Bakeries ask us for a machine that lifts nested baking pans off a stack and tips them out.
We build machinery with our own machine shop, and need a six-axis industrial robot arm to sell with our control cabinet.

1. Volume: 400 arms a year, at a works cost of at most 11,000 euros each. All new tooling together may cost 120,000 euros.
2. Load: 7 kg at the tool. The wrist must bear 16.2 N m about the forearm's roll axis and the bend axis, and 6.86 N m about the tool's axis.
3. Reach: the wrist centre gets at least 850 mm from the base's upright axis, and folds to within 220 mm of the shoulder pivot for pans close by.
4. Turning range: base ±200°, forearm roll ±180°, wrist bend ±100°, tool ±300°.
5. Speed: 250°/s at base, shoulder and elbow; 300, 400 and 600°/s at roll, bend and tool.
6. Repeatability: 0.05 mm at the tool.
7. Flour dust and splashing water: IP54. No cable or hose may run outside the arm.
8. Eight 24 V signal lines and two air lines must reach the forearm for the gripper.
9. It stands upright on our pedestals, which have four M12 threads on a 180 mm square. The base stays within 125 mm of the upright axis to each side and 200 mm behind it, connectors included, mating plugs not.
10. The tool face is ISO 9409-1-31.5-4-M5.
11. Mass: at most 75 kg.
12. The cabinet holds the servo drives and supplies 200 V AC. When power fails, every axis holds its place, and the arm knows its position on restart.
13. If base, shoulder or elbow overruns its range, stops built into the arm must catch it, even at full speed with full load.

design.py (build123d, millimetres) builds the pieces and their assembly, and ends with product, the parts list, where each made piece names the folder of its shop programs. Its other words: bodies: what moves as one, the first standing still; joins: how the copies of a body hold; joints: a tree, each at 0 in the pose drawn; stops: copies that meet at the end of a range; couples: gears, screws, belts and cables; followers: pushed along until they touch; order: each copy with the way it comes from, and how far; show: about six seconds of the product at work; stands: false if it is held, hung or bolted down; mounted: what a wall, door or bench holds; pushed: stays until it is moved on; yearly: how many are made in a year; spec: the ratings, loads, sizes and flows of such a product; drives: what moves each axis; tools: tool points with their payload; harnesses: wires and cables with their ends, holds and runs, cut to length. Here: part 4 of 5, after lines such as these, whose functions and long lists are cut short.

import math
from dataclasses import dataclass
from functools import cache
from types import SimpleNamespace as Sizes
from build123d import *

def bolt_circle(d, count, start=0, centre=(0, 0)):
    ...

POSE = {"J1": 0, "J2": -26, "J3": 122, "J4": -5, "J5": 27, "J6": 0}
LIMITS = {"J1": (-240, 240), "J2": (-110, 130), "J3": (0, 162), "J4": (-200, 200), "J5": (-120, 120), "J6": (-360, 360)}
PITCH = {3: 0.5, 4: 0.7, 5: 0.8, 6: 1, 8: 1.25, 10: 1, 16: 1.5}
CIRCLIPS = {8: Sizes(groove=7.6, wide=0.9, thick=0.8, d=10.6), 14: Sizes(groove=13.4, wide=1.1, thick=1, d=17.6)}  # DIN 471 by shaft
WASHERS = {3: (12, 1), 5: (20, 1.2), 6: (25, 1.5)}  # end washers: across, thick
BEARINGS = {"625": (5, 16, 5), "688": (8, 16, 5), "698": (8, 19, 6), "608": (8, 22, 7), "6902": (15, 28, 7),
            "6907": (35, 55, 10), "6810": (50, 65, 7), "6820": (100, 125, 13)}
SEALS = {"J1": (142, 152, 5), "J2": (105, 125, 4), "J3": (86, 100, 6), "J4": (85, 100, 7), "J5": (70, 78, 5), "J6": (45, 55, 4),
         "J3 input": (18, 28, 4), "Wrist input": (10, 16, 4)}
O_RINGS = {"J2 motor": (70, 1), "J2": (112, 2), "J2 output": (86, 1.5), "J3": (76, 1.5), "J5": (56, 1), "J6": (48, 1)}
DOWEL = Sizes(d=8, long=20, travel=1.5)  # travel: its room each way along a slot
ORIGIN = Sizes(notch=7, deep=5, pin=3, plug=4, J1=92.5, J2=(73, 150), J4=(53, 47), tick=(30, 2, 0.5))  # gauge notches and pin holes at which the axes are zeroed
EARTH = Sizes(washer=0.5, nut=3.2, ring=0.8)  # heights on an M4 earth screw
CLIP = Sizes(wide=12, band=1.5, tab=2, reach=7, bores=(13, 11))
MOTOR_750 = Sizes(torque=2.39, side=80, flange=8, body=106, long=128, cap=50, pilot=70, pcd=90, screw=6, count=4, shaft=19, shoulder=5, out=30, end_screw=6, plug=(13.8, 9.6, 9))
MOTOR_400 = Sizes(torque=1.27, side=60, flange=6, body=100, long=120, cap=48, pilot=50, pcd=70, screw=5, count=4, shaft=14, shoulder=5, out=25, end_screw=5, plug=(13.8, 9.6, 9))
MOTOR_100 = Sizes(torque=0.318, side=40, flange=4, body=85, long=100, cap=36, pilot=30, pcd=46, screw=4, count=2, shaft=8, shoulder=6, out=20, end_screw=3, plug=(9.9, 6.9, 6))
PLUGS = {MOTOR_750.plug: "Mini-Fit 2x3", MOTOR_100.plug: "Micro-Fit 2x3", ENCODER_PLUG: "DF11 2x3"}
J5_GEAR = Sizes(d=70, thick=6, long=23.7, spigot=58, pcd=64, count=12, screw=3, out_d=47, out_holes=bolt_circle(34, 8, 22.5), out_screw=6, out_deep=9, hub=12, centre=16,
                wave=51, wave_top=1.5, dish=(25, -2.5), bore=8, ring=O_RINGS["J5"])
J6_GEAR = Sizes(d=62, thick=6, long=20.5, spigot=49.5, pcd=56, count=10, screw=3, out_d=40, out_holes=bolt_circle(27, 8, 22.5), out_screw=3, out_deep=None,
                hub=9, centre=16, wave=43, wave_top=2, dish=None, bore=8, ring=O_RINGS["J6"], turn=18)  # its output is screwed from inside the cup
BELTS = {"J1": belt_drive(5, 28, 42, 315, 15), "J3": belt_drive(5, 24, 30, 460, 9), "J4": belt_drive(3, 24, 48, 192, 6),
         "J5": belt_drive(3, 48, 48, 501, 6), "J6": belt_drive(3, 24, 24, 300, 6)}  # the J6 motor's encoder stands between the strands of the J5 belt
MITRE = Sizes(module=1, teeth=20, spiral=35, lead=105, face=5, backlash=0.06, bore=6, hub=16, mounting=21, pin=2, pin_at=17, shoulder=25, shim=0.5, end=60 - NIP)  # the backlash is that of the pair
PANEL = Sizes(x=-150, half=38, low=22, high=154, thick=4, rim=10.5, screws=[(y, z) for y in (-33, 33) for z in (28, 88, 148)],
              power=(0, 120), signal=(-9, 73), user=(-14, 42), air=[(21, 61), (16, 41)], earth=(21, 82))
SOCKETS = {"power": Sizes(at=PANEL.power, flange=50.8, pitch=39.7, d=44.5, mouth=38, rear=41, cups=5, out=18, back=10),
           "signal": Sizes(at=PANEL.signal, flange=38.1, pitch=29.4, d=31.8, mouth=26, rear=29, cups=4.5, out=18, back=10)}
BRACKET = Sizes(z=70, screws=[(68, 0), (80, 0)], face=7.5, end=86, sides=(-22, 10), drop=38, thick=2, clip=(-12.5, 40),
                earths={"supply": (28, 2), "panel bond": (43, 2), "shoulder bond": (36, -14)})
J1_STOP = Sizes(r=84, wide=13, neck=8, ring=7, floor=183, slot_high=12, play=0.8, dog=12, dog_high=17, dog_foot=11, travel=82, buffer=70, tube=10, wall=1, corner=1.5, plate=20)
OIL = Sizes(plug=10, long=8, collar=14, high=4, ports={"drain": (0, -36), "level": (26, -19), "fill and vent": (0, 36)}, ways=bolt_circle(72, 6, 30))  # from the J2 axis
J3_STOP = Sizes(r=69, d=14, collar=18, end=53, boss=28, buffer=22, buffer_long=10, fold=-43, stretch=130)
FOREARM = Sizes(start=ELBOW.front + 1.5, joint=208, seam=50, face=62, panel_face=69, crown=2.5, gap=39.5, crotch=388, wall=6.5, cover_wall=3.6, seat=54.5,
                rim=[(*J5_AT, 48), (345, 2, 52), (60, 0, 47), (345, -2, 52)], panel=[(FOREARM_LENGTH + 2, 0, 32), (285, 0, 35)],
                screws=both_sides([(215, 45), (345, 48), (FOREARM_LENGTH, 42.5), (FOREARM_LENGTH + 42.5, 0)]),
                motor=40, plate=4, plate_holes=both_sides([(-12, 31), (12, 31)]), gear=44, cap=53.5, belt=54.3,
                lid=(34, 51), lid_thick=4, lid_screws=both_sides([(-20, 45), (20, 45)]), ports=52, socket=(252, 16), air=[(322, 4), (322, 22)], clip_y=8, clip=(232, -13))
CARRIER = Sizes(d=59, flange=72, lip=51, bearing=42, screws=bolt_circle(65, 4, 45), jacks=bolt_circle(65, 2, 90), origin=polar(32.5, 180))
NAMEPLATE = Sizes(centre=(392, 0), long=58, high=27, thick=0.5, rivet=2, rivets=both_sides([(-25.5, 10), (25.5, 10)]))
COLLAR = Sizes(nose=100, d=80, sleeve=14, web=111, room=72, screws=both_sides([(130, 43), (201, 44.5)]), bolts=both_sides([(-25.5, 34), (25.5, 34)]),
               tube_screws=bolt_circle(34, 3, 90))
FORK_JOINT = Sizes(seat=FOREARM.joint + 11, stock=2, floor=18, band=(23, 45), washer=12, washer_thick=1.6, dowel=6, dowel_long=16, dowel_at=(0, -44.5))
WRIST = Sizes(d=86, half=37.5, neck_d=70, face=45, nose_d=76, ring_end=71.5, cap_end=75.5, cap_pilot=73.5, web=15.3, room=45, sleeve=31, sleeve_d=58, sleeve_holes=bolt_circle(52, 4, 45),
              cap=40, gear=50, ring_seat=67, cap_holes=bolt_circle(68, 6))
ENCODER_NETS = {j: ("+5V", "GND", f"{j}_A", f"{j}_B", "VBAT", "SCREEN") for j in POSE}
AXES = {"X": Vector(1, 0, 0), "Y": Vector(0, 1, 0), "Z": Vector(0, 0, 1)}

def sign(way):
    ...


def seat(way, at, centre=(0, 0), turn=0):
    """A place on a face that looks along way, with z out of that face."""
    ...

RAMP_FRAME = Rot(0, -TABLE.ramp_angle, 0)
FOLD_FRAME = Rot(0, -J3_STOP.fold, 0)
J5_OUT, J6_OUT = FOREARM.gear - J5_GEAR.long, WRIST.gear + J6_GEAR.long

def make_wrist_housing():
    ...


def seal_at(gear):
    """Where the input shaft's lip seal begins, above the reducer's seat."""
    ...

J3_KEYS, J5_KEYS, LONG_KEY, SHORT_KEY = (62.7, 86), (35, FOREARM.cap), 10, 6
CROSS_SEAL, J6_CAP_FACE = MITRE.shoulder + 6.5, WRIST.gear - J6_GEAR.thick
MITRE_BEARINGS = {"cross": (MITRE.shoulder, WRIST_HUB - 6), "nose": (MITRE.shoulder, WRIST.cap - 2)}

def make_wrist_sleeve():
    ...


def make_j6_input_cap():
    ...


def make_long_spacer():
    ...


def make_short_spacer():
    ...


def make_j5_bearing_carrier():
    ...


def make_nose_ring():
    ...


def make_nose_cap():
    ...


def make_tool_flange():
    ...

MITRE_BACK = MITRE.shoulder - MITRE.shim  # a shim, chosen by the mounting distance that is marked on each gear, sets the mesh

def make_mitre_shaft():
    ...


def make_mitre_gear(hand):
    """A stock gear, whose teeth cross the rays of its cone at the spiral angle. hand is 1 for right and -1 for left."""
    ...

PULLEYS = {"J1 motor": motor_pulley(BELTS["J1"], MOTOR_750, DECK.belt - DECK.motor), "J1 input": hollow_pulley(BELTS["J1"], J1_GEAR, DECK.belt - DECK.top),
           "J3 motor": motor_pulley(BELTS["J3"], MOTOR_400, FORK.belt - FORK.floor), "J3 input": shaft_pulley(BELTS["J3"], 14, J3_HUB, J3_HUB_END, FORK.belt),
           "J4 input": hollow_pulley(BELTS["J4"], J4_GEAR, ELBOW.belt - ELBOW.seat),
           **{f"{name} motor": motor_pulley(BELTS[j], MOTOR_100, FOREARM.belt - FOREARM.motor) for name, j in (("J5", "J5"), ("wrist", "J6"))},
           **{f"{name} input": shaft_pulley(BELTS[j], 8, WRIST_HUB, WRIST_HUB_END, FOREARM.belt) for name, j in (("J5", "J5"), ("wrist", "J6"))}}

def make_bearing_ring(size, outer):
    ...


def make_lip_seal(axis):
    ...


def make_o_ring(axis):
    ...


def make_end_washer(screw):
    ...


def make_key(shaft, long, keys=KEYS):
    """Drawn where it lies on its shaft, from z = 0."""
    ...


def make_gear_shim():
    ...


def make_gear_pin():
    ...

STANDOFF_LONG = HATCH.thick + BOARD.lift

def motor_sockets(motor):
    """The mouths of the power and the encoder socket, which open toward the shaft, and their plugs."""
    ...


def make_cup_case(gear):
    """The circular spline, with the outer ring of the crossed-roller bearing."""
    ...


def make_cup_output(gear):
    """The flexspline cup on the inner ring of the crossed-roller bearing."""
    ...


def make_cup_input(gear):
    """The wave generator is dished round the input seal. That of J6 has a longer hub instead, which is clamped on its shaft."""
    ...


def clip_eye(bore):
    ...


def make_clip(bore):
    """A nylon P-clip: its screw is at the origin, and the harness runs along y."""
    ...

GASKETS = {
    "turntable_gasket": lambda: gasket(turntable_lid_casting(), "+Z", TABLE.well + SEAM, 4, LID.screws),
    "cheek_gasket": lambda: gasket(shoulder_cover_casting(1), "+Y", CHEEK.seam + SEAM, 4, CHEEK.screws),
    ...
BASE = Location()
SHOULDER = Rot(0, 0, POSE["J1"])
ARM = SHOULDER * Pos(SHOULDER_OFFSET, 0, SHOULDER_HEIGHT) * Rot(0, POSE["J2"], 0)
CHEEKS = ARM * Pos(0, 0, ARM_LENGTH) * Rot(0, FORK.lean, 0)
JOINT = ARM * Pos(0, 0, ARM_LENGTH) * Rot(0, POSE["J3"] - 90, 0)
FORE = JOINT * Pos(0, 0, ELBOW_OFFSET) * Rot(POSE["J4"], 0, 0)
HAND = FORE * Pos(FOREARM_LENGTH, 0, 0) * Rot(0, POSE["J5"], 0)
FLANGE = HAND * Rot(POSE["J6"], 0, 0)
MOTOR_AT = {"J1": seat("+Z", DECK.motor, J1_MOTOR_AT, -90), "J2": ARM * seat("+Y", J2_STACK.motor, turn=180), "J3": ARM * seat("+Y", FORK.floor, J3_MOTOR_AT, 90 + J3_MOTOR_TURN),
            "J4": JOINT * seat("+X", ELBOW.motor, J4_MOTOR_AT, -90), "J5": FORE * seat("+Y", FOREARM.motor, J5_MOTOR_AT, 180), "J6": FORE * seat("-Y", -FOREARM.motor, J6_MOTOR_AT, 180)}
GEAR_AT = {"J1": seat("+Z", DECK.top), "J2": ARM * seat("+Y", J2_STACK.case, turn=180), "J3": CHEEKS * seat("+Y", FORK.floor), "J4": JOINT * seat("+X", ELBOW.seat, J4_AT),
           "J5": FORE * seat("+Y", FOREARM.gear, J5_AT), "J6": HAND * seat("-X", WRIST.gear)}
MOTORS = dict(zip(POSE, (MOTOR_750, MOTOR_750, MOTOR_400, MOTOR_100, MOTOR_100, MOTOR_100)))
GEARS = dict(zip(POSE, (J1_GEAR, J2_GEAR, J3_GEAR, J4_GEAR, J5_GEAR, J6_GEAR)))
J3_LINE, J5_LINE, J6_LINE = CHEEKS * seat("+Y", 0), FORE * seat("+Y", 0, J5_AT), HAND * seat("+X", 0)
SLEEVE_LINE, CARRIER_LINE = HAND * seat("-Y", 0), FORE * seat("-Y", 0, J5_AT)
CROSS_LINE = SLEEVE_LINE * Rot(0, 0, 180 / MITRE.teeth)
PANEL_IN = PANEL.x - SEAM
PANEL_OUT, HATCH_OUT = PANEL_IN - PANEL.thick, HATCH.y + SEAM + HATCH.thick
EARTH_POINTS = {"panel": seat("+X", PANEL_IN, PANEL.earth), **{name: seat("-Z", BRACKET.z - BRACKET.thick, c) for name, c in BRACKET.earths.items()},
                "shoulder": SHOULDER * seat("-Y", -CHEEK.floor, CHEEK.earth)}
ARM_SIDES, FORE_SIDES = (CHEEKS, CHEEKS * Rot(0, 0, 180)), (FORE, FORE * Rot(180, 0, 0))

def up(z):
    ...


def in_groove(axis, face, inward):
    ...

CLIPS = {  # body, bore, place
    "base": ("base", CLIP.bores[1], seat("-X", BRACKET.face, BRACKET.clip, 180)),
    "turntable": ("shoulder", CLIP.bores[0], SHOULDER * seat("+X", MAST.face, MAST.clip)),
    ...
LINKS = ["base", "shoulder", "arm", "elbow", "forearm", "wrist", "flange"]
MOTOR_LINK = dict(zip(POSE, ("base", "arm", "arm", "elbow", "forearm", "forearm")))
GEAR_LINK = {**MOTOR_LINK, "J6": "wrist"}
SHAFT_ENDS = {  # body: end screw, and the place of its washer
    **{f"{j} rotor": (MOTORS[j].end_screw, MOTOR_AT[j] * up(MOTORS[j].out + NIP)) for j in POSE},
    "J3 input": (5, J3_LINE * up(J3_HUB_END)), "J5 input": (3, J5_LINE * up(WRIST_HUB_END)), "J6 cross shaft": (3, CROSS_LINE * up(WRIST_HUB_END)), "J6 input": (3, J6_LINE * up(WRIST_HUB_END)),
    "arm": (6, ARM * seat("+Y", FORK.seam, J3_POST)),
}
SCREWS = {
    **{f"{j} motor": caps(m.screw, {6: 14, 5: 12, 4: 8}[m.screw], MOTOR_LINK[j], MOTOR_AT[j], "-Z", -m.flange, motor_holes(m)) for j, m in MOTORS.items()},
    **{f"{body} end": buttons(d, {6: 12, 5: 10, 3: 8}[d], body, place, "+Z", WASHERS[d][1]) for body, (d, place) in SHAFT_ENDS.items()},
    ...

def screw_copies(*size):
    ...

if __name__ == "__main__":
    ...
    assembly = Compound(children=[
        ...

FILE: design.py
        *[place * make_lip_seal("Wrist input") for place in (GEAR_AT["J5"] * up(seal_at(J5_GEAR)), SLEEVE_LINE * up(CROSS_SEAL))],  # Wrist input lip seal
        in_groove("J5", J5_GEAR.thick, -1) * make_o_ring("J5"),  # J5 O-ring-1
        GEAR_AT["J5"] * make_cup_case(J5_GEAR),  # J5 reducer case-1
        GEAR_AT["J5"] * make_cup_input(J5_GEAR),  # J5 wave generator-1
        HAND * seat("+Y", FOREARM.gear) * make_cup_output(J5_GEAR),  # J5 reducer output-1
        HAND * seat("-Y", WRIST.half) * make_lip_seal("J5"),  # J5 lip seal-1
        HAND * make_wrist_housing(),  # Wrist housing-1
        SLEEVE_LINE * make_wrist_sleeve(),  # Wrist sleeve-1
        CARRIER_LINE * make_j5_bearing_carrier(),  # J5 bearing carrier-1
        SLEEVE_LINE * up(CARRIER.bearing) * make_bearing_ring("6907", True),  # Bearing 6907 outer ring-1
        SLEEVE_LINE * up(CARRIER.bearing) * make_bearing_ring("6907", False),  # Bearing 6907 inner ring-1
        *[line * make_mitre_shaft() for line in (CROSS_LINE, J6_LINE)],  # Mitre shaft
        CROSS_LINE * make_mitre_gear(-1),  # Left mitre gear-1
        J6_LINE * make_mitre_gear(1),  # Right mitre gear-1
        *[line * seat("+X", 0, (0, MITRE.pin_at)) * make_gear_pin() for line in (CROSS_LINE, J6_LINE)],  # Gear pin
        *[line * up(MITRE_BACK) * make_gear_shim() for line in (CROSS_LINE, J6_LINE)],  # Gear shim
        *[line * up(FOREARM.cap) * make_key(8, SHORT_KEY) for line in (CROSS_LINE, J6_LINE)],  # Key 2x2
        *[line * up(z) * make_bearing_ring("698", True) for line, pair in zip((CROSS_LINE, J6_LINE), MITRE_BEARINGS.values()) for z in pair],  # Bearing 698 outer ring
        *[line * up(z) * make_bearing_ring("698", False) for line, pair in zip((CROSS_LINE, J6_LINE), MITRE_BEARINGS.values()) for z in pair],  # Bearing 698 inner ring
        CROSS_LINE * make_long_spacer(),  # Long spacer-1
        J6_LINE * make_short_spacer(),  # Short spacer-1
        J6_LINE * make_j6_input_cap(),  # J6 input cap-1
        in_groove("J6", J6_GEAR.thick, -1) * make_o_ring("J6"),  # J6 O-ring-1
        GEAR_AT["J6"] * Rot(0, 0, J6_GEAR.turn) * make_cup_case(J6_GEAR),  # J6 reducer case-1
        GEAR_AT["J6"] * make_cup_input(J6_GEAR),  # J6 wave generator-1
        FLANGE * seat("-X", WRIST.gear) * make_cup_output(J6_GEAR),  # J6 reducer output-1
        J6_LINE * make_nose_ring(),  # Nose ring-1
        J6_LINE * make_nose_cap(),  # Nose cap-1
        J6_LINE * up(WRIST.ring_end) * make_lip_seal("J6"),  # J6 lip seal-1
        FLANGE * seat("+X", 0) * make_tool_flange(),  # Tool flange-1
        *[place * make_clip(bore) for _, bore, place in CLIPS.values() if bore == CLIP.bores[0]],  # Harness clip 13
        *[place * make_clip(bore) for _, bore, place in CLIPS.values() if bore == CLIP.bores[1]],  # Harness clip 11
        *[place * make_end_washer(d) for d, place in SHAFT_ENDS.values() if d == 3],  # End washer M3
        *[place * make_end_washer(d) for d, place in SHAFT_ENDS.values() if d == 5],  # End washer M5
        *[place * make_end_washer(d) for d, place in SHAFT_ENDS.values() if d == 6],  # End washer M6
        *screw_copies("ISO4762", 3, 10),  # Cap screw M3x10
        *screw_copies("ISO4762", 3, 14),  # Cap screw M3x14
        *screw_copies("ISO4762", 3, 16),  # Cap screw M3x16
        *screw_copies("ISO4762", 3, 25),  # Cap screw M3x25
        *screw_copies("ISO4762", 3, 30),  # Cap screw M3x30
        *screw_copies("ISO4762", 3, 35),  # Cap screw M3x35
        *screw_copies("ISO4762", 4, 6),  # Cap screw M4x6
        *screw_copies("ISO4762", 4, 8),  # Cap screw M4x8
        *screw_copies("ISO4762", 4, 10),  # Cap screw M4x10
        *screw_copies("ISO4762", 4, 12),  # Cap screw M4x12
        *screw_copies("ISO4762", 4, 14),  # Cap screw M4x14
        *screw_copies("ISO4762", 4, 16),  # Cap screw M4x16
        *screw_copies("ISO4762", 5, 6),  # Cap screw M5x6
        *screw_copies("ISO4762", 5, 12),  # Cap screw M5x12
        *screw_copies("ISO4762", 5, 14),  # Cap screw M5x14
        *screw_copies("ISO4762", 5, 20),  # Cap screw M5x20
        *screw_copies("ISO4762", 5, 22),  # Cap screw M5x22
        *screw_copies("ISO4762", 5, 30),  # Cap screw M5x30
        *screw_copies("ISO4762", 5, 40),  # Cap screw M5x40
        *screw_copies("ISO4762", 6, 14),  # Cap screw M6x14
        *screw_copies("ISO4762", 6, 16),  # Cap screw M6x16
        *screw_copies("ISO4762", 6, 25),  # Cap screw M6x25
        *screw_copies("ISO4762", 8, 8),  # Cap screw M8x8
        *screw_copies("ISO4762", 8, 18),  # Cap screw M8x18
        *screw_copies("ISO4762", 8, 20),  # Cap screw M8x20
        *screw_copies("ISO7380", 3, 5),  # Button screw M3x5
        *screw_copies("ISO7380", 3, 6),  # Button screw M3x6
        *screw_copies("ISO7380", 3, 8),  # Button screw M3x8
        *screw_copies("ISO7380", 3, 10),  # Button screw M3x10
        *screw_copies("ISO7380", 4, 10),  # Button screw M4x10
        *screw_copies("ISO7380", 5, 10),  # Button screw M5x10
        *screw_copies("ISO7380", 6, 12),  # Button screw M6x12
    ])

# ---------------------------------------------------------------- product


def point(frame, *xyz):
    return [round(v, 3) for v in (frame * Pos(*xyz)).position]


def heading(frame, way="+Z", long=1):
    return [round(v, 6) for v in (frame * Pos(AXES[way[1]] * sign(way) * long)).position - frame.position]


def numbered(kinds):
    """For each key, the names of its copies, counted on through each kind of piece."""
    counts, names = {}, {}
    for key, (piece, many) in kinds.items():
        first = counts.get(piece, 0)
        counts[piece], names[key] = first + many, [f"{piece}-{first + k + 1}" for k in range(many)]
    return names


SCREW_NAMES = numbered({key: (group.name, len(group.places)) for key, group in SCREWS.items()})
WASHER_NAMES = numbered({body: (f"End washer M{d}", 1) for body, (d, _) in SHAFT_ENDS.items()})
CLIP_NAMES = numbered({name: (f"Harness clip {bore}", 1) for name, (_, bore, _) in CLIPS.items()})
STATORS = dict(zip(POSE, ("Motor 750 W-1", "Motor 750 W-2", "Motor 400 W-1", "Motor 100 W-1", "Motor 100 W-2", "Motor 100 W-3")))
ROTORS = {j: name.replace("Motor", "Rotor") for j, name in STATORS.items()}
RATIOS = {"J1": 80, "J2": -120, "J3": -80, "J4": 50, "J5": -80, "J6": -50}
WHITE, ALLOY, BRIGHT = "#ecece6 paint", "aluminium 6061-T6", "steel"


def thread(d, start, end, male=False):
    return {"male": male, "d": d, "pitch": PITCH[d], "from": list(start), "to": list(end)}


def made(material, finish, *names):
    return {name: {"folder": name.lower().replace(" ", "_"), "material": material, "finish": finish} for name in names}


def bought(name, material, finish, grams, **more):
    return {"bought": name, "material": material, "finish": finish, "grams": grams, **more}


def servo(watts, motor, grams):
    name = f"AC servo motor 200 V {watts} W, {motor.torque} N m at 3000 rpm, 6000 rpm at most, with 24 V power-off brake, absolute encoder and oil seal, shaft shortened to {motor.out} to order"
    end = thread(motor.end_screw, (0, 0, motor.out), (0, 0, motor.out - 3 * motor.end_screw))
    return {f"Motor {watts} W": bought(name, "steel", "black paint", 0.8 * grams), f"Rotor {watts} W": bought(name, "steel", BRIGHT, 0.2 * grams, threads=[end])}


def reducer(j, kind, grams):
    gear, name = GEARS[j], f"strain wave reducer {kind}, {abs(RATIOS[j])}:1, with crossed-roller output bearing"
    way = 1 if hasattr(gear, "tail") else -1
    output = [thread(gear.out_screw, (*c, way * gear.long), (*c, way * (gear.long - gear.out_deep))) for c in gear.out_holes if gear.out_deep]
    tail = [thread(3, (*c, -gear.tail), (*c, 8 - gear.tail)) for c in getattr(gear, "tail_holes", [])]
    case, ring, wave = (round(grams * part) for part in ((0.45, 0.38, 0.17) if way > 0 else (0.58, 0.24, 0.18) if "short" in kind else (0.58, 0.28, 0.14)))
    return {f"{j} reducer case": bought(name, "steel", "blackened steel", case), f"{j} reducer output": bought(name, "steel", BRIGHT, ring, threads=output),
            f"{j} wave generator": bought(name, "steel", BRIGHT, wave, threads=tail)}


def bearing(size):
    bore, d, wide = BEARINGS[size]
    name, grams = f"sealed ball bearing {size}-2RS, {bore} x {d} x {wide}", (d * d - bore * bore) * wide * 0.0044
    return {f"Bearing {size} {ring} ring": {"bought": f"BEARING {size}"} if bore < 20 else bought(name, "steel", BRIGHT, round(grams * part)) for ring, part in (("inner", 0.3), ("outer", 0.7))}


PIECES = {
    **made("cast iron", WHITE, "Base"),
    **made("aluminium A356", WHITE, "Turntable", "Turntable lid", "Drive cheek", "Cable cheek", "Drive cheek cover", "Cable cheek cover", "Upper arm", "Waist cover", "Arm cover",
           "Elbow housing", "Elbow cover", "Forearm collar", "Collar cover", "Forearm fork", "Forearm cover", "Wrist housing"),
    **made("acetal (POM)", "white plastic", "J1 cable tube", "J4 cable tube"),
    **made("steel C45", "blackened steel", "J2 motor flange", "J2 trunnion", "J3 trunnion", "Wrist sleeve", "J3 input cap", "J5 input cap", "J6 input cap",
           "Short spacer", "J3 thrust ring", "J5 thrust ring", "J5 bearing carrier"),
    **made("stainless steel 420", "stainless steel", "J4 seal sleeve"),
    **made("steel C45", BRIGHT, "J3 input shaft", "J5 input shaft", "Long spacer", "Mitre shaft"),  # the tracks of the fast lip seals are hardened and plunge-ground
    **made("steel C45", "zinc steel", "Stop lug", "Stop dog"),
    **made("alloy steel 42CrMo4", "blackened steel", "Stop post"),
    **made("stainless steel 303", "stainless steel", "Nose ring", "Tool flange"),
    **made(ALLOY, "black anodised aluminium", "Nose cap"),
    **made(ALLOY, "anodised aluminium", *[f"{name[0].upper()}{name[1:]} pulley" for name in PULLEYS]),
    **made("mild steel S235", "zinc steel", "J1 motor plate", "J3 motor plate", "J4 motor plate", "Wrist motor plate", "Belt guard", "Bottom plate", "Harness bracket", "Clip bracket",
           "Stop block", "Stretch buffer", "Dog buffer"),
    **made("mild steel S235", WHITE, "Connector panel", "Battery lid"),
    **made("aluminium 5052-H32", WHITE, "Fork lid"),
    **made("aluminium 5052-H32", "anodised aluminium", "Nameplate"),
    **made("aluminium 5052-H32", "dark grey paint", "Index plate"),
    **made("rubber NBR", "#c8c8c2 rubber", "Stop pad", "Shoulder bumper", "Wrist bumper"),  # 90 Shore A
    **made("rubber NBR", "#d8d8d2 rubber", "Bottom gasket", "Panel gasket", "Battery lid gasket", "Fork lid gasket", *[name.replace("_", " ").capitalize() for name in GASKETS]),

    **made("FR4", "green plastic", "Battery board"),
    **servo(750, MOTOR_750, 3400), **servo(400, MOTOR_400, 1700), **servo(100, MOTOR_100, 700),
    **reducer("J1", "size 32, hollow shaft", 4500), **reducer("J2", "size 32, hat type, sealed for an oil bath", 3000), **reducer("J3", "size 25, cup type", 1500),
    **reducer("J4", "size 20, hollow shaft", 1380), **reducer("J5", "size 20, short cup type", 650), **reducer("J6", "size 17, short cup type, output drilled to order", 460),
    **{name: entry for size in BEARINGS for name, entry in bearing(size).items()},
    **{f"{j} lip seal": bought(f"thin-section rotary lip seal {bore} x {d} x {wide} NBR", "rubber NBR", "black rubber", round(d * wide / 30)) for j, (bore, d, wide) in SEALS.items()},
    **{f"{j} O-ring": {"bought": f"ORING {bore}x{cord}"} for j, (bore, cord) in O_RINGS.items()},
    **{f"{j} belt": bought(f"timing belt HTD {b.long}-{b.pitch}M-{b.wide}", "rubber CR", "black rubber", round(b.long * b.wide * b.pitch / 1300)) for j, b in BELTS.items()},
    **{group.name: {"bought": "{} M{}x{}".format(*group.size), "finish": "zinc steel"} for group in SCREWS.values()},
    **{f"End washer M{d}": bought(f"large washer {d + 0.3} x {across} x {thick}", "steel", "zinc steel", d - 2) for d, (across, thick) in WASHERS.items()},
    **{f"Harness clip {bore}": bought(f"nylon P-clip {bore} mm", "PA6", "black plastic", 2) for bore in CLIP.bores},
    "Key 5x5": bought(f"parallel key DIN 6885 A 5x5x{LONG_KEY}", "steel", BRIGHT, 2),
    "Key 2x2": bought(f"parallel key DIN 6885 A 2x2x{SHORT_KEY}", "steel", BRIGHT, 0.2),
    "Dowel": {"bought": f"ISO2338 {DOWEL.d}x{DOWEL.long}"},
    "Nameplate rivet": bought(f"round-head grooved pin ISO 8746 {NAMEPLATE.rivet}x4", "stainless steel", "stainless steel", 0.2),
    "Origin plug": {"bought": f"ISO4026 M{ORIGIN.plug}x4"},
    "Oil plug": bought(f"hexagon socket screw plug M{OIL.plug}x1 with captive NBR seal, ISO 9974-4", "steel", "zinc steel", 8, threads=[thread(OIL.plug, (0, 0, 0), (0, 0, -OIL.long), True)]),
    **{f"{hand} mitre gear": bought(f"stock spiral mitre gear, module {MITRE.module}, {MITRE.teeth} teeth, {hand.lower()} hand, teeth hardened and ground, bore {MITRE.bore} H7, hub cross-drilled", "steel", BRIGHT, 19)
       for hand in ("Left", "Right")},
    "Gear pin": bought(f"coiled spring pin ISO 8750 {MITRE.pin}x{MITRE.hub - 2}", "spring steel", "blackened steel", 0.2),
    "Gear shim": bought(f"shim ring DIN 988 8x14x{MITRE.shim}, chosen in steps of 0.05", "steel", BRIGHT, 0.4),
    "Fork washer": bought("hardened washer ISO 7089 M6, 300 HV", "steel", "zinc steel", 1),
    "Fork dowel": {"bought": f"ISO2338 {FORK_JOINT.dowel}x{FORK_JOINT.dowel_long}"},
    "Stop buffer": bought(f"polyurethane buffer sleeve {J3_STOP.d} x {J3_STOP.buffer} x {J3_STOP.buffer_long}, 72 Shore D", "TPU", "#d8d8d2 rubber", 3),
    **{f"Circlip {shaft}": bought(f"circlip DIN 471 {shaft}x{ring.thick}", "spring steel", "blackened steel", round(shaft * shaft / 300, 1), flexible=True) for shaft, ring in CIRCLIPS.items()},
    "Standoff": bought(f"blind self-clinching standoff M3x{STANDOFF_LONG}", "steel", "zinc steel", 1, threads=[thread(3, (0, 0, STANDOFF_LONG), (0, 0, STANDOFF_LONG - 4.5))]),
    "Clinch nut": {"bought": "CLINCH M4"},
    "Earth washer": bought("serrated lock washer DIN 6798 A 4.3", "steel", "zinc steel", 0.14),
    "Earth nut": {"bought": "ISO4032 M4"},
    "Power socket": bought("square-flange circular socket, shell 28, 37 pins, 250 V 13 A, IP65, with flange gasket", "aluminium", "nickel", 45),
    "Signal socket": bought("square-flange circular socket, shell 20, 19 pins, screened, 50 V 5 A, IP65, with flange gasket", "aluminium", "nickel", 40),
    "Gripper socket": bought("M12 panel socket, 8 pins, 30 V 1 A, M16x1.5, with O-ring and rear header", "brass", "nickel", 18, threads=[thread(16, (0, 0, 0), (0, 0, -10), True)]),
    "Air union": bought("push-in bulkhead union for 4 mm tube, M10x1, with sealing ring", "brass", "nickel", 9, threads=[thread(10, (0, 0, 0), (0, 0, -10), True)]),
}

RACES = [  # bearing, number, and the copies in which its outer and on which its inner ring sits
    ("6820", 1, "Cable cheek-1", "J2 trunnion-1"), ("6810", 1, "Elbow housing-1", "J3 trunnion-1"), ("6907", 1, "J5 bearing carrier-1", "Wrist sleeve-1"),
    ("6902", 1, "J3 input cap-1", "J3 input shaft-1"), ("608", 1, "J3 reducer output-1", "J3 input shaft-1"),
    ("688", 1, "J5 input cap-1", "J5 input shaft-1"), ("625", 1, "J5 reducer output-1", "J5 input shaft-1"),
    ("698", 1, "Wrist sleeve-1", "Mitre shaft-1"), ("698", 2, "Wrist sleeve-1", "Mitre shaft-1"), ("698", 3, "J6 input cap-1", "Mitre shaft-2"), ("698", 4, "J6 input cap-1", "Mitre shaft-2"),
]
SUPPORTS = ("6820", "6810", "6907")  # pressed at the outer ring; the bearings of the fast shafts are pressed at the inner ring, and by it
MITRE_GEARS = ["Left mitre gear-1", "Right mitre gear-1"]


def rings(size, number=1):
    return [f"Bearing {size} outer ring-{number}", f"Bearing {size} inner ring-{number}"]


def copies(piece, *numbers):
    return [f"{piece}-{number}" for number in numbers]


RIVETS = numbered({k: ("Nameplate rivet", len(NAMEPLATE.rivets)) for k in (1, 2)})
BODIES = {
    "base": [],
    "shoulder": ["Turntable-1", "Turntable lid-1", "Turntable gasket-1", "Drive cheek-1", "Cable cheek-1", "Drive cheek cover-1", "Cable cheek cover-1", *copies("Cheek gasket", 1, 2),
                 "J1 reducer output-1", "J2 reducer output-1", "J1 cable tube-1", "J1 lip seal-1", "J2 lip seal-1", *copies("Dowel", 1, 2, 3), "Stop pad-1", "Shoulder bumper-1",
                 "Index plate-1", "Earth washer-5", "Stop lug-1", "Clip bracket-1", "Clinch nut-5", "J2 output O-ring-1", *copies("Oil plug", 1, 2, 3)],
    "stop dog": ["Stop dog-1"],
    "arm": ["Upper arm-1", "Waist cover-1", "Waist gasket-1", *copies("Arm cover", 1, 2), *copies("Arm gasket", 1, 2), "J2 reducer case-1", "J2 motor flange-1", "J2 motor O-ring-1", "J2 O-ring-1", "J2 trunnion-1",
            "J3 reducer case-1", "J3 input cap-1", "J3 O-ring-1", "J3 motor plate-1", "J3 belt-1", "J3 trunnion-1", "Stop post-1", "Stop buffer-1", "Index plate-2",
            "J3 input lip seal-1", "Origin plug-1"],
    "elbow": ["Elbow housing-1", "Elbow cover-1", "Elbow gasket-1", "J3 reducer output-1", "J3 lip seal-1", "J4 reducer case-1", "J4 lip seal-1", "J4 motor plate-1", "J4 belt-1",
              "Stop block-1", "Stretch buffer-1", "J3 thrust ring-1"],
    "forearm": ["Forearm collar-1", "Forearm fork-1", *[f"{part} {kind}-{k}" for part in ("Collar", "Forearm") for kind in ("cover", "gasket") for k in (1, 2)], "Fork lid-1", "Fork lid gasket-1",
                *copies("Nameplate", 1, 2), *RIVETS[1], *RIVETS[2], "J4 seal sleeve-1", "J5 bearing carrier-1", "Origin plug-2", "Wrist input lip seal-1",
                *copies("Wrist bumper", 1, 2), "J4 reducer output-1", "J4 cable tube-1", "J5 reducer case-1", "J5 input cap-1", "J5 O-ring-1", *copies("Wrist motor plate", 1, 2),
                "J5 belt-1", "J6 belt-1", "Fork dowel-1", *copies("Fork washer", 1, 2, 3, 4), "Gripper socket-2", *copies("Air union", 3, 4)],
    "wrist": ["Wrist housing-1", "J5 reducer output-1", "J5 thrust ring-1", "J5 lip seal-1", "Wrist sleeve-1", "J6 input cap-1", "J6 O-ring-1", "J6 reducer case-1", "Nose ring-1", "Nose cap-1", "J6 lip seal-1",
              "Wrist input lip seal-2"],
    "flange": ["Tool flange-1", "J6 reducer output-1"],
    "J1 input": ["J1 wave generator-1", "J1 input pulley-1"], "J1 rotor": ["J1 motor pulley-1"],
    "J2 rotor": ["J2 wave generator-1"],
    "J3 input": ["J3 wave generator-1", "J3 input shaft-1", "Circlip 14-1", "J3 input pulley-1", *copies("Key 5x5", 1, 2)], "J3 rotor": ["J3 motor pulley-1"],
    "J4 input": ["J4 wave generator-1", "J4 input pulley-1"], "J4 rotor": ["Wrist motor pulley-1"],
    "J5 input": ["J5 wave generator-1", "J5 input shaft-1", "Circlip 8-1", "J5 input pulley-1", *copies("Key 2x2", 1, 2)], "J5 rotor": ["J5 motor pulley-1"],
    "J6 input": ["J6 wave generator-1", "Mitre shaft-2", MITRE_GEARS[1], "Gear pin-2", "Gear shim-2", "Short spacer-1", "Key 2x2-4"],
    "J6 cross shaft": ["Mitre shaft-1", MITRE_GEARS[0], "Gear pin-1", "Gear shim-1", "Long spacer-1", "Wrist input pulley-1", "Key 2x2-3"], "J6 rotor": ["Wrist motor pulley-2"],
}
for axis in POSE:
    BODIES[MOTOR_LINK[axis]].append(STATORS[axis])
    BODIES[f"{axis} rotor"].append(ROTORS[axis])
for size, number, *seats in RACES:
    for ring, holder in zip(rings(size, number), seats):
        next(members for members in BODIES.values() if holder in members).append(ring)
for key, group in SCREWS.items():
    BODIES[group.body] += SCREW_NAMES[key]
for key in SHAFT_ENDS:
    BODIES[key] += WASHER_NAMES[key]
for key, (link, *_) in CLIPS.items():
    BODIES[link] += CLIP_NAMES[key]

JOINS = [
    *[[rings(size, number)[size not in SUPPORTS], seats[size not in SUPPORTS], "press"] for size, number, *seats in RACES],
    *[[f"{j} lip seal-1", holder, "press"] for j, holder in zip(POSE, ("Turntable-1", "Cable cheek-1", "Elbow housing-1", "Elbow housing-1", "Wrist housing-1", "Nose cap-1"))],
    ["J3 input lip seal-1", "J3 input cap-1", "press"], ["Wrist input lip seal-1", "J5 input cap-1", "press"], ["Wrist input lip seal-2", "Wrist sleeve-1", "press"],
    *[[pin, "Turntable-1", "press"] for pin in copies("Dowel", 1, 2, 3)], ["Stop post-1", "Upper arm-1", "press"], ["Stop buffer-1", "Stop post-1", "press"], ["J4 seal sleeve-1", "Forearm collar-1", "press"],
    ["Fork dowel-1", "Forearm collar-1", "press"], *[[part, f"Mitre shaft-{k}", "press"] for k, gear in enumerate(MITRE_GEARS, 1) for part in (gear, f"Gear pin-{k}")],
    # Standoffs and nuts are clinched: the sheet flows into a groove of their shank
    *[[nut, "Harness bracket-1", "press"] for nut in copies("Clinch nut", 1, 2, 3, 4)], ["Clinch nut-5", "Clip bracket-1", "press"],
    *[[standoff, "Battery lid-1", "press"] for standoff in copies("Standoff", 1, 2, 3, 4)],
    *[[pad, "Turntable-1", "glue"] for pad in ("Shoulder bumper-1", "Stop pad-1")], *[[pad, "Fork lid-1", "glue"] for pad in copies("Wrist bumper", 1, 2)],
    *[[pad, "Base-1", "glue"] for pad in copies("Dog buffer", 1, 2)], ["Stretch buffer-1", "Elbow housing-1", "glue"],
    ["Index plate-1", "Drive cheek-1", "glue"], ["Index plate-2", "Upper arm-1", "glue"], *[[rivet, f"Forearm cover-{k}", "press"] for k in RIVETS for rivet in RIVETS[k]],
]


def hinge(name, on, moves, frame, way="+Z"):
    limits = {"range": [limit - POSE[name] for limit in LIMITS[name]]} if name in LIMITS else {}
    return {"name": name, "type": "hinge", "on": on, "moves": moves, "at": point(frame), "axis": heading(frame, way), **limits}


AXIS_LINES = dict(zip(POSE, ((GEAR_AT["J1"], "+Z"), (ARM, "+Y"), (JOINT, "+Y"), (GEAR_AT["J4"], "+Z"), (HAND, "+Y"), (J6_LINE * up(J6_OUT), "+Z"))))
JOINTS = [
    *[hinge(j, on, moves, *AXIS_LINES[j]) for j, on, moves in zip(POSE, LINKS, LINKS[1:])],
    *[hinge(f"{j} input", GEAR_LINK[j], f"{j} input", GEAR_AT[j], "-Z" if j == "J6" else "+Z") for j in BELTS],
    hinge("J6 cross shaft", "wrist", "J6 cross shaft", CROSS_LINE * up(WRIST.half), "-Z"),
    *[hinge(f"{j} rotor", MOTOR_LINK[j], f"{j} rotor", MOTOR_AT[j], "-Z" if j == "J6" else "+Z") for j in POSE],
    {**hinge("J1 dog", "base", "stop dog", up(J1_STOP.floor + J1_STOP.tube / 2)), "range": [-J1_STOP.travel, J1_STOP.travel]},
]
WHEELS = {"J1": ["J1 motor pulley-1", "J1 input pulley-1"], "J3": ["J3 motor pulley-1", "J3 input pulley-1"], "J4": ["Wrist motor pulley-1", "J4 input pulley-1"],
          "J5": ["J5 motor pulley-1", "J5 input pulley-1"], "J6": ["Wrist motor pulley-2", "Wrist input pulley-1"]}
COUPLES = [
    *[{"follows": f"{j} input" if j in BELTS else f"{j} rotor", "drive": j, "ratio": RATIOS[j], "between": [f"{j} wave generator-1", f"{j} reducer output-1"], "unit": True} for j in POSE],
    {"follows": "J6 cross shaft", "drive": "J6 input", "ratio": 1, "between": MITRE_GEARS},
    # The J6 belt passes J5, so its rotor also turns degree for degree with that joint
    *[{"follows": f"{j} rotor", "drive": "J6 cross shaft" if j == "J6" else f"{j} input", "between": WHEELS[j], "belt": f"{j} belt-1"} for j in BELTS],
]
SPEEDS, MOTOR_RPM = {"J1": 288, "J2": 321, "J3": 270, "J4": 337, "J5": 450, "J6": 720}, 6000  # the elbow's servo drive caps its motor at 4500 rpm, to spare the stop at J3's folded end
GEAR_LIMITS = {"J1": (217, 395), "J2": (281, 459), "J3": (113, 178), "J4": (44, 73), "J5": (33, 51), "J6": (18, 23)}  # permitted average and repeated peak torque
GEAR_RPM = {"J1": 4800, "J2": 7000, "J3": 5600, "J4": 6500, "J5": 6500, "J6": 7300}  # permitted input speed: J2 in oil, the others in grease
EFFICIENCY = Sizes(reducer=0.8, belt=0.95, mitre=0.95)


def drive(j):
    """The lesser of what the motor gives through its gearing and what the reducer bears. A motor's peak is three times its rating."""
    ratio = abs(RATIOS[j]) * (BELTS[j].large / BELTS[j].small if j in BELTS else 1)
    torque = MOTORS[j].torque * ratio * EFFICIENCY.reducer * (EFFICIENCY.belt if j in BELTS else 1) * (EFFICIENCY.mitre if j == "J6" else 1)
    rated, peak = (math.floor(min(times * torque, limit)) for times, limit in zip((1, 3), GEAR_LIMITS[j]))
    speed = math.floor(min(SPEEDS[j], 6 * MOTOR_RPM / ratio, 6 * GEAR_RPM[j] / abs(RATIOS[j])))
    return {"joint": j, "by": [STATORS[j], ROTORS[j]], "rated": rated, "peak": peak, "speed": speed, "brake": True, **({"with": "J5"} if j == "J6" else {})}


def put(names, frame=BASE, way="+Z", travel=40):
    return {"put": [names] if isinstance(names, str) else names, "from": heading(frame, way), "travel": travel}


def first(*names):
    return {"put": list(names)}


def drive_in(key, reach=4):
    return put(SCREW_NAMES[key], SCREWS[key].places[0], "+Z", SCREWS[key].size[2] + reach)


def unit(j):
    return [f"{j} reducer case-1", f"{j} reducer output-1", f"{j} wave generator-1"]


def shaft_end(body):
    return [put(WASHER_NAMES[body], SHAFT_ENDS[body][1]), drive_in(f"{body} end")]


def clipped(name):
    return [put(CLIP_NAMES[name], CLIPS[name][2], "+Z", 70), drive_in(f"{name} clip")]


def motor_group(j, plate_name):
    wheel = [put(WHEELS[j][0], MOTOR_AT[j]), *shaft_end(f"{j} rotor")] if j in WHEELS else []
    seal = [put("J2 motor O-ring-1", MOTOR_AT[j])] if j == "J2" else []
    # The belts of J1 and J4 go in on their motors, and slide over the free end of the reducer's pulley.
    belt = [put(f"{j} belt-1", MOTOR_AT[j])] if j in ("J1", "J4") else []
    return {"group": f"{j} motor", "steps": [first(STATORS[j], ROTORS[j]), *seal, put(plate_name, MOTOR_AT[j]), drive_in(f"{j} motor"), *wheel, *belt]}


def belted(j):
    # An endless belt is slipped over its pulleys while the motor plate is slack, and tensioned by sliding the plate
    return {"put": [f"{j} belt-1"], "in_place": "wound"}


def earthed(name):
    return [put(f"Earth washer-{list(EARTH_POINTS).index(name) + 1}", EARTH_POINTS[name]), drive_in(f"{name} earth")]


def cup_group(j, line, key, shaft, size, *closing):
    """The input shaft is locked in the wave generator on the bench, through the bore of the output. Its bearings are pressed on there, with an anvil under its other end."""
    return [{"group": f"{j} shaft", "steps": [first(f"{j} input shaft-1"), put(key, line, "+X")]},
            {"group": f"{j} reducer", "steps": [first(*unit(j)), put(f"@{j} shaft", line, "+Z", 60), put(f"Circlip {shaft}-1", line, "-Z"), put(rings(size), line, "-Z"),
                                                put(f"{j} thrust ring-1", line, "-Z"), *closing]}]


def geared_shaft(k, line):
    return [first(f"Mitre shaft-{k}"), put(MITRE_GEARS[k - 1], line, "-Z"), put(f"Gear pin-{k}", line, "+X"), put(f"Gear shim-{k}", line)]


def covered(gasket_name, cover, key):
    place = SCREWS[key].places[0]
    return [put(gasket_name, place), put(cover, place, "+Z", 50), drive_in(key)]


# The J2 reducer is filled with oil up to its level plug; the other reducers and the mitre gears are greased for life.
# The machined joints of cheeks, collar, reducers and nose get anaerobic flange sealant; the outer ring of the 6907 gets retaining compound.
ORDER = [
    first("Base-1"), put(unit("J1"), travel=60), drive_in("J1 case"), drive_in("J1 index"), put("J1 input pulley-1", BASE, "-Z", 190), drive_in("J1 pulley"),
    motor_group("J1", "J1 motor plate-1"), put("@J1 motor", BASE, "-Z", 190), drive_in("J1 plate"),
    {"put": ["Belt guard-1"], "path": [[0, 0, -60], [5, 0, 0], [0, 0, -90]]}, drive_in("belt guard"),
    *[{**put(f"Dog buffer-{k}"), "turn": {"at": [0, 0, 0], "axis": [0, 0, 1], "angle": way * (J1_STOP.buffer + 5)}} for k, way in ((1, -1), (2, 1))], put("Stop dog-1"),
    {"group": "turntable", "steps": [first("Turntable-1"), put("J1 lip seal-1", SHOULDER, "-Z"), put(copies("Dowel", 1, 2), SHOULDER, "+Y"), put("Dowel-3", SHOULDER, "-Y"),
                                     put("Stop lug-1", SHOULDER, "-Z"), drive_in("stop lug"), put("Shoulder bumper-1", SHOULDER), put("Stop pad-1", SHOULDER * RAMP_FRAME)]},
    put("@turntable"), drive_in("J1 output"), put("J1 cable tube-1", travel=160), drive_in("J1 tube"),
    {"group": "clip bracket", "steps": [first("Clip bracket-1"), put("Clinch nut-5", SHOULDER, "-X"), *clipped("turntable")]}, put("@clip bracket"), drive_in("clip bracket"),
    {"group": "bracket", "steps": [first("Harness bracket-1"), put("Clinch nut-1", BASE, "+X"), put(copies("Clinch nut", 2, 3, 4)), *clipped("base")]},
    put("@bracket", BASE, "-Z", 80), drive_in("bracket"), *[step for name in BRACKET.earths for step in earthed(name)],
    *covered("Turntable gasket-1", "Turntable lid-1", "turntable lid"),  # in service it is undone with an angled key, and slides out to the rear
    put("Drive cheek-1", SHOULDER, "+Y"), drive_in("cheek +Y"),
    motor_group("J2", "J2 motor flange-1"),
    {"group": "upper arm", "steps": [
        first("Upper arm-1"), put("@J2 motor", ARM, "+Y", 170), put("J2 O-ring-1", ARM, "+Y"), put(unit("J2"), ARM, "+Y"), drive_in("J2 case"), *shaft_end("J2 rotor"),
        put("J2 trunnion-1", ARM, "-Y"), drive_in("J2 trunnion"), put("J2 output O-ring-1", ARM, "+Y"), put("Stop post-1", ARM, "-Y"), *shaft_end("arm"), put("Stop buffer-1", ARM, "-Y", 20)]},
    put("@upper arm", ARM, "-Y"), drive_in("J2 output"), put(copies("Oil plug", 1, 2, 3), SHOULDER, "+Y", 12),
    {"group": "cable cheek", "steps": [first("Cable cheek-1"), put(rings("6820"), ARM, "+Y"), put("J2 lip seal-1", ARM, "+Y")]},
    put("@cable cheek", SHOULDER, "-Y"), drive_in("cheek -Y"), put(copies("Index plate", 1, 2), SHOULDER, "+X"),
    *clipped("cheek"), *earthed("shoulder"), *clipped("low"), *clipped("high"),
    {"group": "elbow", "steps": [first("Elbow housing-1"), put("J3 lip seal-1", JOINT, "+Y"), put("Stop block-1", JOINT * FOLD_FRAME, "+X"), drive_in("fold stop"),
                                 put("Stretch buffer-1", JOINT, "+Y"),
                                 put(unit("J4"), JOINT, "+X", 80), drive_in("J4 case"), put("J4 lip seal-1", JOINT, "+X"), drive_in("grease plug"),
                                 put("J4 input pulley-1", JOINT, "-X", 130), drive_in("J4 pulley")]},
    put("@elbow", ARM, "+Z", 160),
    {"group": "J3 cap", "steps": [first("J3 input cap-1"), put(rings("6902"), ARM, "-Y"), put("J3 input lip seal-1", ARM, "-Y")]},
    *cup_group("J3", J3_LINE, "Key 5x5-1", 14, "608", put("J3 O-ring-1", ARM, "+Y"), put("@J3 cap", ARM, "+Y")),
    put("@J3 reducer", ARM, "+Y", 60), drive_in("J3 case"), drive_in("J3 output", 120),
    put("Key 5x5-2", J3_LINE, "+X", 12), put("J3 input pulley-1", ARM, "+Y"), *shaft_end("J3 input"),
    put(rings("6810"), ARM, "-Y"), put("J3 trunnion-1", ARM, "-Y"), drive_in("J3 trunnion"), put("Origin plug-1", ARM, "-Y"),
    motor_group("J3", "J3 motor plate-1"), put("@J3 motor", ARM, "+Y", 130), drive_in("J3 plate"), belted("J3"),
    motor_group("J4", "J4 motor plate-1"), put("@J4 motor", JOINT, "-X", 130), drive_in("J4 plate"),
    {"group": "collar", "steps": [first("Forearm collar-1"), put("J4 seal sleeve-1", FORE, "-X"), put("Fork dowel-1", FORE, "+X")]},
    put("@collar", FORE, "+X"), drive_in("J4 output", 100), put("J4 cable tube-1", FORE, "+X", 180), drive_in("J4 tube"),
    put("Forearm fork-1", FORE, "+X"), *[{"put": [f"Fork washer-{k}"], "path": [heading(FORE, "+X"), [50 * v for v in heading(FORE, "+Y" if y > 0 else "-Y")]]} for k, (y, _) in enumerate(COLLAR.bolts, 1)],
    drive_in("fork", 300),
    put("Fork lid gasket-1", FORE, "+X", 140), put("Fork lid-1", FORE, "+X", 140), drive_in("fork lid"), put(copies("Wrist bumper", 1, 2), FORE, "+X", 140),
    put(["Gripper socket-2", *copies("Air union", 3, 4)], FORE), *clipped("fork"), *clipped("elbow"), *clipped("forearm"),
    {"group": "wrist", "steps": [first("Wrist housing-1"), put("J5 lip seal-1", HAND, "+Y")]}, put("@wrist", FORE, "+X", 110),
    {"group": "J5 cap", "steps": [first("J5 input cap-1"), put(rings("688"), FORE, "-Y"), put("Wrist input lip seal-1", FORE, "-Y")]},
    *cup_group("J5", J5_LINE, "Key 2x2-1", 8, "625", put("J5 O-ring-1", FORE, "+Y"), put("@J5 cap", FORE, "+Y"), drive_in("J5 case")),
    put("@J5 reducer", FORE, "+Y"), drive_in("J5 mount"), drive_in("J5 output"),
    put("Key 2x2-2", J5_LINE, "+X", 12), put("J5 input pulley-1", FORE, "+Y"), *shaft_end("J5 input"),
    {"group": "sealed sleeve", "steps": [first("Wrist sleeve-1"), put("Wrist input lip seal-2", CROSS_LINE, "-Z")]},
    {"group": "sleeve", "steps": [*geared_shaft(1, CROSS_LINE), put(rings("698", 1), CROSS_LINE), put("@sealed sleeve", CROSS_LINE), put("Long spacer-1", CROSS_LINE),
                                  put(rings("698", 2), CROSS_LINE), put("Key 2x2-3", CROSS_LINE, "+X"), put("Wrist input pulley-1", CROSS_LINE), *shaft_end("J6 cross shaft")]},
    put("@sleeve", CROSS_LINE, "+Z", 60), drive_in("sleeve"),
    {"group": "carrier", "steps": [first("J5 bearing carrier-1"), put(rings("6907"), CROSS_LINE, "-Z")]}, put("@carrier", CROSS_LINE), drive_in("carrier"), put("Origin plug-2", CROSS_LINE),
    {"group": "J6 output", "steps": [first(*unit("J6")[:2]), put("Tool flange-1", J6_LINE), drive_in("J6 output", 20)]},
    {"group": "J6 drive", "steps": [*geared_shaft(2, J6_LINE), put(rings("698", 3), J6_LINE), put("J6 input cap-1", J6_LINE), put("Short spacer-1", J6_LINE),
                                    put(rings("698", 4), J6_LINE), put("Key 2x2-4", J6_LINE, "+X"), put("J6 wave generator-1", J6_LINE), *shaft_end("J6 input"),
                                    put("J6 O-ring-1", J6_LINE), put("@J6 output", J6_LINE)]},
    {**put("@J6 drive", J6_LINE, "+Z", 60), "lead": MITRE.lead, "at": point(J6_LINE)},  # the spiral teeth wind into mesh
    put("Nose ring-1", J6_LINE, "+Z", 50), drive_in("J6 case"),
    put("Nose cap-1", J6_LINE), drive_in("nose cap"), put("J6 lip seal-1", J6_LINE),
    motor_group("J5", "Wrist motor plate-1"), put("@J5 motor", FORE, "+Y", 110), drive_in("J5 plate"), belted("J5"),
    motor_group("J6", "Wrist motor plate-2"), put("@J6 motor", FORE, "-Y", 110), drive_in("J6 plate"), belted("J6"),
    {"group": "panel", "steps": [first("Connector panel-1"), drive_in("earth"), put("Earth washer-1", BASE, "+X"), put("Earth nut-1", BASE, "+X"), put("Earth nut-2", BASE, "+X"),
                                 put(["Gripper socket-1", *copies("Air union", 1, 2)], BASE, "-X"), put(["Power socket-1", "Signal socket-1"], BASE, "-X"), drive_in("sockets")]},
    *covered("Panel gasket-1", "@panel", "panel"),
    {"group": "battery", "steps": [first("Battery lid-1"), put(copies("Standoff", 1, 2, 3, 4), BASE, "+Y"), put("Battery board-1", BASE, "-Y"), drive_in("board")]},
    *covered("Battery lid gasket-1", "@battery", "battery lid"),
    *covered("Bottom gasket-1", "Bottom plate-1", "bottom plate"),
    *covered("Cheek gasket-1", "Drive cheek cover-1", "cheek cover +Y"), *covered("Cheek gasket-2", "Cable cheek cover-1", "cheek cover -Y"),
    *covered("Waist gasket-1", "Waist cover-1", "waist cover"), *covered("Elbow gasket-1", "Elbow cover-1", "elbow cover"),
    *[step for part in ("Arm", "Collar", "Forearm") for k in (1, 2) for step in covered(f"{part} gasket-{k}", f"{part} cover-{k}", f"{part.lower()} cover {k}")],
    *[put(names, side, "+Y") for k, side in enumerate(FORE_SIDES, 1) for names in (f"Nameplate-{k}", RIVETS[k])],
]

# The controller holds the drives, the contactors and the two-channel stop circuit; a stop cuts the drives and drops the brakes.
# Rail        source                    rating          way
# U, V, W     one servo drive an axis   200 V           power socket 1-18 to each motor's power plug 1-3
#             J1, J2: 4.4 A, 13 A peak, AWG20;  J3: 2.6 A, 8 A peak, AWG22;  J4 to J6: 0.9 A, 2.8 A peak, AWG24
# PE          the controller's earth                    power socket 31-36 to each power plug 4; 37 to the base's bracket, which bonds panel and shoulder; one wire a terminal
# brakes      one safe output an axis   24 V, 0.4 A     power socket 19-30 to each power plug 5-6
# encoders    the drives' 5 V           5 V, 0.6 A      signal socket to the battery board's J1 and 1 A fuse; J2 and J3 to each encoder plug, with its RS-485 pair
# backup      three cells on the board  3.6 V, 0.2 mA   J2 and J3 to each encoder plug 5
# screens     the controller's earth                    signal socket 17, by the drain wires and the board, to each encoder plug 6 and its case
# gripper     the controller's I/O      24 V, 1 A       the base's M12 socket to the forearm's; two air lines run beside it
# The air lines are 4 mm, not 6, so that the bundle fills under half of the J4 tube


def motor_end(j, which):
    mouth, plug = motor_sockets(MOTORS[j])[which]
    return {"on": STATORS[j], "by": PLUGS[plug], "at": point(MOTOR_AT[j], *mouth), "out": heading(MOTOR_AT[j]), "row": heading(MOTOR_AT[j], "+Y"), "keyed": f"label {j}"}


def socket_end(name, count):
    """The solder cups on the back of a circular socket."""
    sizes = SOCKETS[name]
    back = seat("-X", PANEL_OUT + sizes.back, sizes.at)
    cups = [(0, 0), *[c for ring in (1, 2, 3) for c in bolt_circle(2 * ring * sizes.cups, 6 * ring)]][:count]
    return {"on": f"{name.capitalize()} socket-1", "by": "solder", "at": point(back), "out": heading(back, "-Z"), "pins": {str(k): point(back, *c) for k, c in enumerate(cups, 1)}}


def header_end(number, place):
    return {"on": f"Gripper socket-{number}", "by": "JST GH 8", "at": point(place, 0, 0, -10), "out": heading(place, "-Z"), "row": heading(place, "+X")}


def earth_end(name, out):
    place, (screw,) = EARTH_POINTS[name], SCREW_NAMES[f"{name} earth"]
    return {"on": screw, "by": "ring M4", "at": point(place, 0, 0, EARTH.washer), "out": out, "row": heading(place), "after": screw}


def union_end(number, place):
    return {"on": f"Air union-{number}", "by": "fitting", "at": point(place, 0, 0, -10), "out": heading(place, "-Z")}


def clip_hold(name):
    _, bore, place = CLIPS[name]
    x, z = clip_eye(bore)
    return {"by": CLIP_NAMES[name][0], "at": point(place, x, 0, z), "along": heading(place, "+Y"), "after": CLIP_NAMES[name][0]}


def led(frame, *points):
    return [point(frame, *p) for p in points]


def coupling_ends(way):
    """One half of each plug pair at which the two harnesses part, behind the near arm cover."""
    return {name: {"body": "arm", "by": by, "at": point(CHEEKS, x, y, COUPLING_Z), "out": heading(CHEEKS, way), "row": heading(CHEEKS, "+X"), "after": CLIP_NAMES["fork"][0],
                   "mates": f"{'Arm' if way == '+Z' else 'Wrist'}.{name}"} for name, (by, x, y) in COUPLINGS.items()}


def motor_wires(j, sources, sinks):
    gauge, amps = GAUGES[j]
    leads = [(f"{j}_U", gauge, "red", amps), (f"{j}_V", gauge, "white", amps), (f"{j}_W", gauge, "black", amps), ("PE", gauge, "green-yellow"),
             (f"{j}_BRAKE", "AWG26", "yellow", 0.4), (f"{j}_BRAKE_0V", "AWG26", "blue", 0.4)]
    return [[net, source, sink, f"{size} PTFE flex 600 V {colour}", *load] for (net, size, colour, *load), source, sink in zip(leads, sources, sinks)]


def pins(end, place=0):
    """The six pins of an axis, which has that place in its plug."""
    return [f"{end}.{6 * place + n}" for n in range(1, 7)]


def supply_pins(k):
    return [f"power.{pin}" for pin in (3 * k + 1, 3 * k + 2, 3 * k + 3, k + 31, 2 * k + 19, 2 * k + 20)]


def encoder_wires(j, sources, sinks):
    """An encoder's supply and backup go by loose wires, which bear more twist than a cable."""
    return [[ENCODER_NETS[j][k], sources[k], sinks[k], f"AWG28 PTFE flex {COLOURS[k]}", 0.1] for k in (0, 1, 4)]


def encoder_pair(j, sources, sinks):
    (start, *_), from_pins, (end, *_), to_pins = *zip(*(pin.split(".") for pin in sources)), *zip(*(pin.split(".") for pin in sinks))
    cores = [[ENCODER_NETS[j][k], from_pins[k], to_pins[k], colour, amps] for k, colour, amps in ((2, COLOURS[2], 0.02), (3, COLOURS[3], 0.02), (5, "screen", 0))]
    return {"kind": "2x0.08 screened PTFE robot cable, thin-walled twisted pair in a spiral screen", "d": 1.7, "from": start, "to": end, "cores": cores}


def gripper_wires(source, sink):
    return [[f"HAND{n}", f"{source}.{n}", f"{sink}.{n}", f"AWG28 PTFE flex {colour}", 0.5] for n, colour in enumerate(COLOURS, 1)]


def hoses(sources, sinks):
    return [{"kind": "PU hose 4x2.5", "d": 4, "from": source, "to": sink} for source, sink in zip(sources, sinks)]


def sleeved(*via):
    return {"via": list(via), "cover": "braid"}


GAUGES = dict(zip(POSE, (("AWG20", 4.4), ("AWG20", 4.4), ("AWG22", 2.6), ("AWG24", 0.9), ("AWG24", 0.9), ("AWG24", 0.9))))
COLOURS = ["white", "brown", "green", "yellow", "grey", "pink", "blue", "red"]
MAIN_AXES, WRIST_AXES = list(POSE)[:3], list(POSE)[3:]
COUPLINGS = {"motors": ("Micro-Fit 2x9", 1, -78), "encoders": ("DF11 2x9", -5, -88), "hand": ("DF11 2x4", 12, -88), "hose1": ("fitting", -18, -79), "hose2": ("fitting", 20, -79)}  # plug, x, y
COUPLING_Z = -140
ARM_ENCODERS = [(j, pins("board", k - 1) if k else pins("board1"), pins(f"e{k + 1}") if j in MAIN_AXES else pins("encoders", k - 3)) for k, j in enumerate(POSE)]
WRIST_ENCODERS = [(j, pins("encoders", k), pins(f"e{k + 4}")) for k, j in enumerate(WRIST_AXES)]
J1_WAY = [[0, 0, 138], [0, 0, 212]]
# The runs across the joints are loose, fine-stranded and greased in their sleeves. At J1 and J4 they lie along the axis, in acetal tubes, and twist.
# The air hoses bear the least twist, so they pass by the clip in the base, and take that of J1 over their whole length from the unions.
HARNESSES = [
    {"name": "Arm", "after": "J1 cable tube-1",
     "ends": {"power": socket_end("power", 37),
              "board": {"board": "Battery board-1", "ref": "J2"}, "board1": {"board": "Battery board-1", "ref": "J3"},
              "earth": {"on": SCREW_NAMES["earth"][0], "by": "ring M4", "at": [PANEL_IN + EARTH.washer + EARTH.nut, *PANEL.earth], "out": [0, 0, 1], "row": [1, 0, 0]},
              "pe1": earth_end("supply", [0, 1, 0]), "pe2": earth_end("panel bond", [0, 1, 0]), "pe3": earth_end("shoulder bond", [0, -1, 0]), "pe4": earth_end("shoulder", [0, 0, -1]),
              "user": header_end(1, seat("-X", PANEL_OUT, PANEL.user)), **{f"air{k}": union_end(k, seat("-X", PANEL_OUT, c)) for k, c in enumerate(PANEL.air, 1)},
              **{f"{kind}{k}": motor_end(j, which) for k, j in enumerate(MAIN_AXES, 1) for which, kind in enumerate("me")}, **coupling_ends("-Z")},
     "holds": {**{name: clip_hold(name) for name in ("base", "turntable", "cheek", "low", "high")}, "root": {"at": [0, 0, 28], "along": [0, 0, 1]},
               "window": {"at": point(ARM, -20, -48, 232), "along": heading(ARM * Rot(40, 0, 0))}},
     "runs": [
         sleeved("power", 260, [-124, -12, 116], [-114, -44, 96], [-80, -60, 50], [-40, -50, 18], [-10, -12, 14], "root"),
         ["earth", 260, [-132, 30, 104], [-108, 52, 70], [-50, 50, 20], [-10, 12, 14], "root"],
         sleeved("user", 192, [-122, -22, 36], [-105, -38, 22], [-50, -36, 14], [-14, -8, 13], "root"),
         ["air1", 490, [-122, 30, 58], [-100, 50, 50], [-50, 54, 36], [6, 54, 32], [36, 36, 58], [20, 14, 100], *J1_WAY, "turntable"],
         ["air2", 490, [-122, 26, 34], [-100, 48, 28], [-50, 52, 24], [6, 50, 28], [32, 32, 56], [16, 12, 100], *J1_WAY, "turntable"],
         sleeved("board", 144, [-4, 62, 54], [4, 40, 20], [2, 14, 13], "root"),
         sleeved("board1", 144, [16, 62, 52], [14, 40, 18], [5, 14, 12], "root"),
         ["m1", 168, [-56, -48, 80], [-30, -50, 78], [-10, -42, 36], [0, -16, 13], "root"],
         sleeved("e1", 230, [-70, -48, 90], [-30, -56, 94], [6, -50, 42], [6, -18, 12], "root"),
         ["pe1", 112, [24, 26, 56], [12, 24, 20], [3, 8, 14], "root"],
         ["pe2", 126, [42, 28, 56], [28, 22, 20], [8, 5, 13], "root"],
         ["pe3", 120, [34, -38, 56], [22, -28, 20], [6, -8, 13], "root"],
         ["root", 12, "base"],
         sleeved("base", 216, *J1_WAY, "turntable"),
         sleeved("turntable", 190, *led(SHOULDER, (5, -6, 273), (8, -22, 275), (5, -36, 258), (0, -54, 244), (0, -72, 244), (2, -96, 262), (14, -101, 285)), "cheek"),
         ["cheek", 55, *led(SHOULDER, (16, -97, 288), (2, -96, 284)), "pe4"],
         sleeved("cheek", 243, *led(SHOULDER, (40, -110, 342), (58, -104, 385)), *led(ARM, (-6, -86, 26), (-12, -62, 47), (-19, -32, 66)), "low"),
         sleeved("low", 225, *led(ARM, (-22, -8, 140), (-38, 18, 122), (-50, 20, 60), (-48, 2, 14)), "m2"),
         sleeved("low", 275, *led(ARM, (-20, -4, 146), (-34, 30, 124), (-50, 30, 50), (-46, 6, 0)), "e2"),
         sleeved("low", 66, "high"),
         ["high", 145, *led(ARM, (-26, -10, 205), (-46, 24, 232), (-54, 18, 262)), "m3"],
         sleeved("high", 150, *led(ARM, (-24, -6, 203), (-40, 30, 222), (-52, 20, 256)), "e3"),
         sleeved("high", 66, "window"),
         *[["window", long, name] for name, long in zip(COUPLINGS, (70, 82, 82, 80, 80))]],
     "wires": [["PE", "power.37", "pe1.1", "AWG16 green-yellow"], ["PE", "pe2.1", "earth.1", "AWG16 green-yellow"], ["PE", "pe3.1", "pe4.1", "AWG20 PTFE flex 600 V green-yellow"],
               *[wire for k, j in enumerate(POSE) for wire in motor_wires(j, supply_pins(k), pins(f"m{k + 1}") if j in MAIN_AXES else pins("motors", k - 3))],
               *[wire for ends in ARM_ENCODERS for wire in encoder_wires(*ends)], *gripper_wires("user", "hand")],
     "cables": [*[encoder_pair(*ends) for ends in ARM_ENCODERS], *hoses(("air1", "air2"), ("hose1", "hose2"))]},

    {"name": "Wrist", "after": "Gripper socket-2",
     "ends": {**coupling_ends("+Z"), "gripper": header_end(2, FORE * seat("+Z", FOREARM.ports, FOREARM.socket)),
              **{f"air{k}": union_end(k, FORE * seat("+Z", FOREARM.ports, c)) for k, c in enumerate(FOREARM.air, 3)},
              **{f"{kind}{k}": motor_end(j, which) for k, j in enumerate(WRIST_AXES, 4) for which, kind in enumerate("me")}},
     "holds": {name: clip_hold(name) for name in ("fork", "elbow", "forearm")},
     "runs": [
         *[[name, long, "fork"] for name, long in zip(COUPLINGS, (44, 51, 53, 58, 58))],
         sleeved("fork", 195, *led(ARM, (-6, -92, 385), (-1, -86, 420)), *led(JOINT, (0, -58, 0), (-14, -35, 2), (-35, -27, 16)), "elbow"),
         sleeved("elbow", 370, *led(JOINT, (-34, -18, 68), (-10, -6, 70), (25, 0, 52)), *led(FORE, (50, 0, 0), (108, 0, 0), (200, 0, 0)), "forearm"),
         sleeved("elbow", 250, *led(JOINT, (-46, -14, 70), (-50, 20, 58), (-44, 28, 10), (-28, 20, -26), (-6, 10, -34), (0, 7, -20)), "m4"),
         sleeved("elbow", 250, *led(JOINT, (-50, -22, 74), (-58, -26, 50), (-55, -26, 4), (-36, -24, -20), (-4, -16, -40), (6, -7, -24)), "e4"),
         ["forearm", 65, *led(FORE, (252, 4, -8), (264, -2, -8)), "m5"],
         ["forearm", 55, *led(FORE, (250, 6, 6), (266, -4, 6)), "e5"],
         ["forearm", 160, *led(FORE, (258, -6, -20), (290, -14, -32), (322, -16, -20), (331, 2, -7)), "m6"],
         sleeved("forearm", 165, *led(FORE, (258, -8, 20), (290, -16, 32), (322, -16, 22), (332, 4, 7)), "e6"),
         ["forearm", 58, *led(FORE, (252, 10, 16)), "gripper"],
         ["forearm", 110, *led(FORE, (262, 2, 22), (300, 4, 25)), "air3"],
         ["forearm", 115, *led(FORE, (262, 8, 22), (300, 20, 25)), "air4"]],
     "wires": [*[wire for k, j in enumerate(WRIST_AXES) for wire in motor_wires(j, pins("motors", k), pins(f"m{k + 4}"))],
               *[wire for ends in WRIST_ENCODERS for wire in encoder_wires(*ends)], *gripper_wires("hand", "gripper")],
     "cables": [*[encoder_pair(*ends) for ends in WRIST_ENCODERS], *hoses(("hose1", "hose2"), ("air3", "air4"))]},
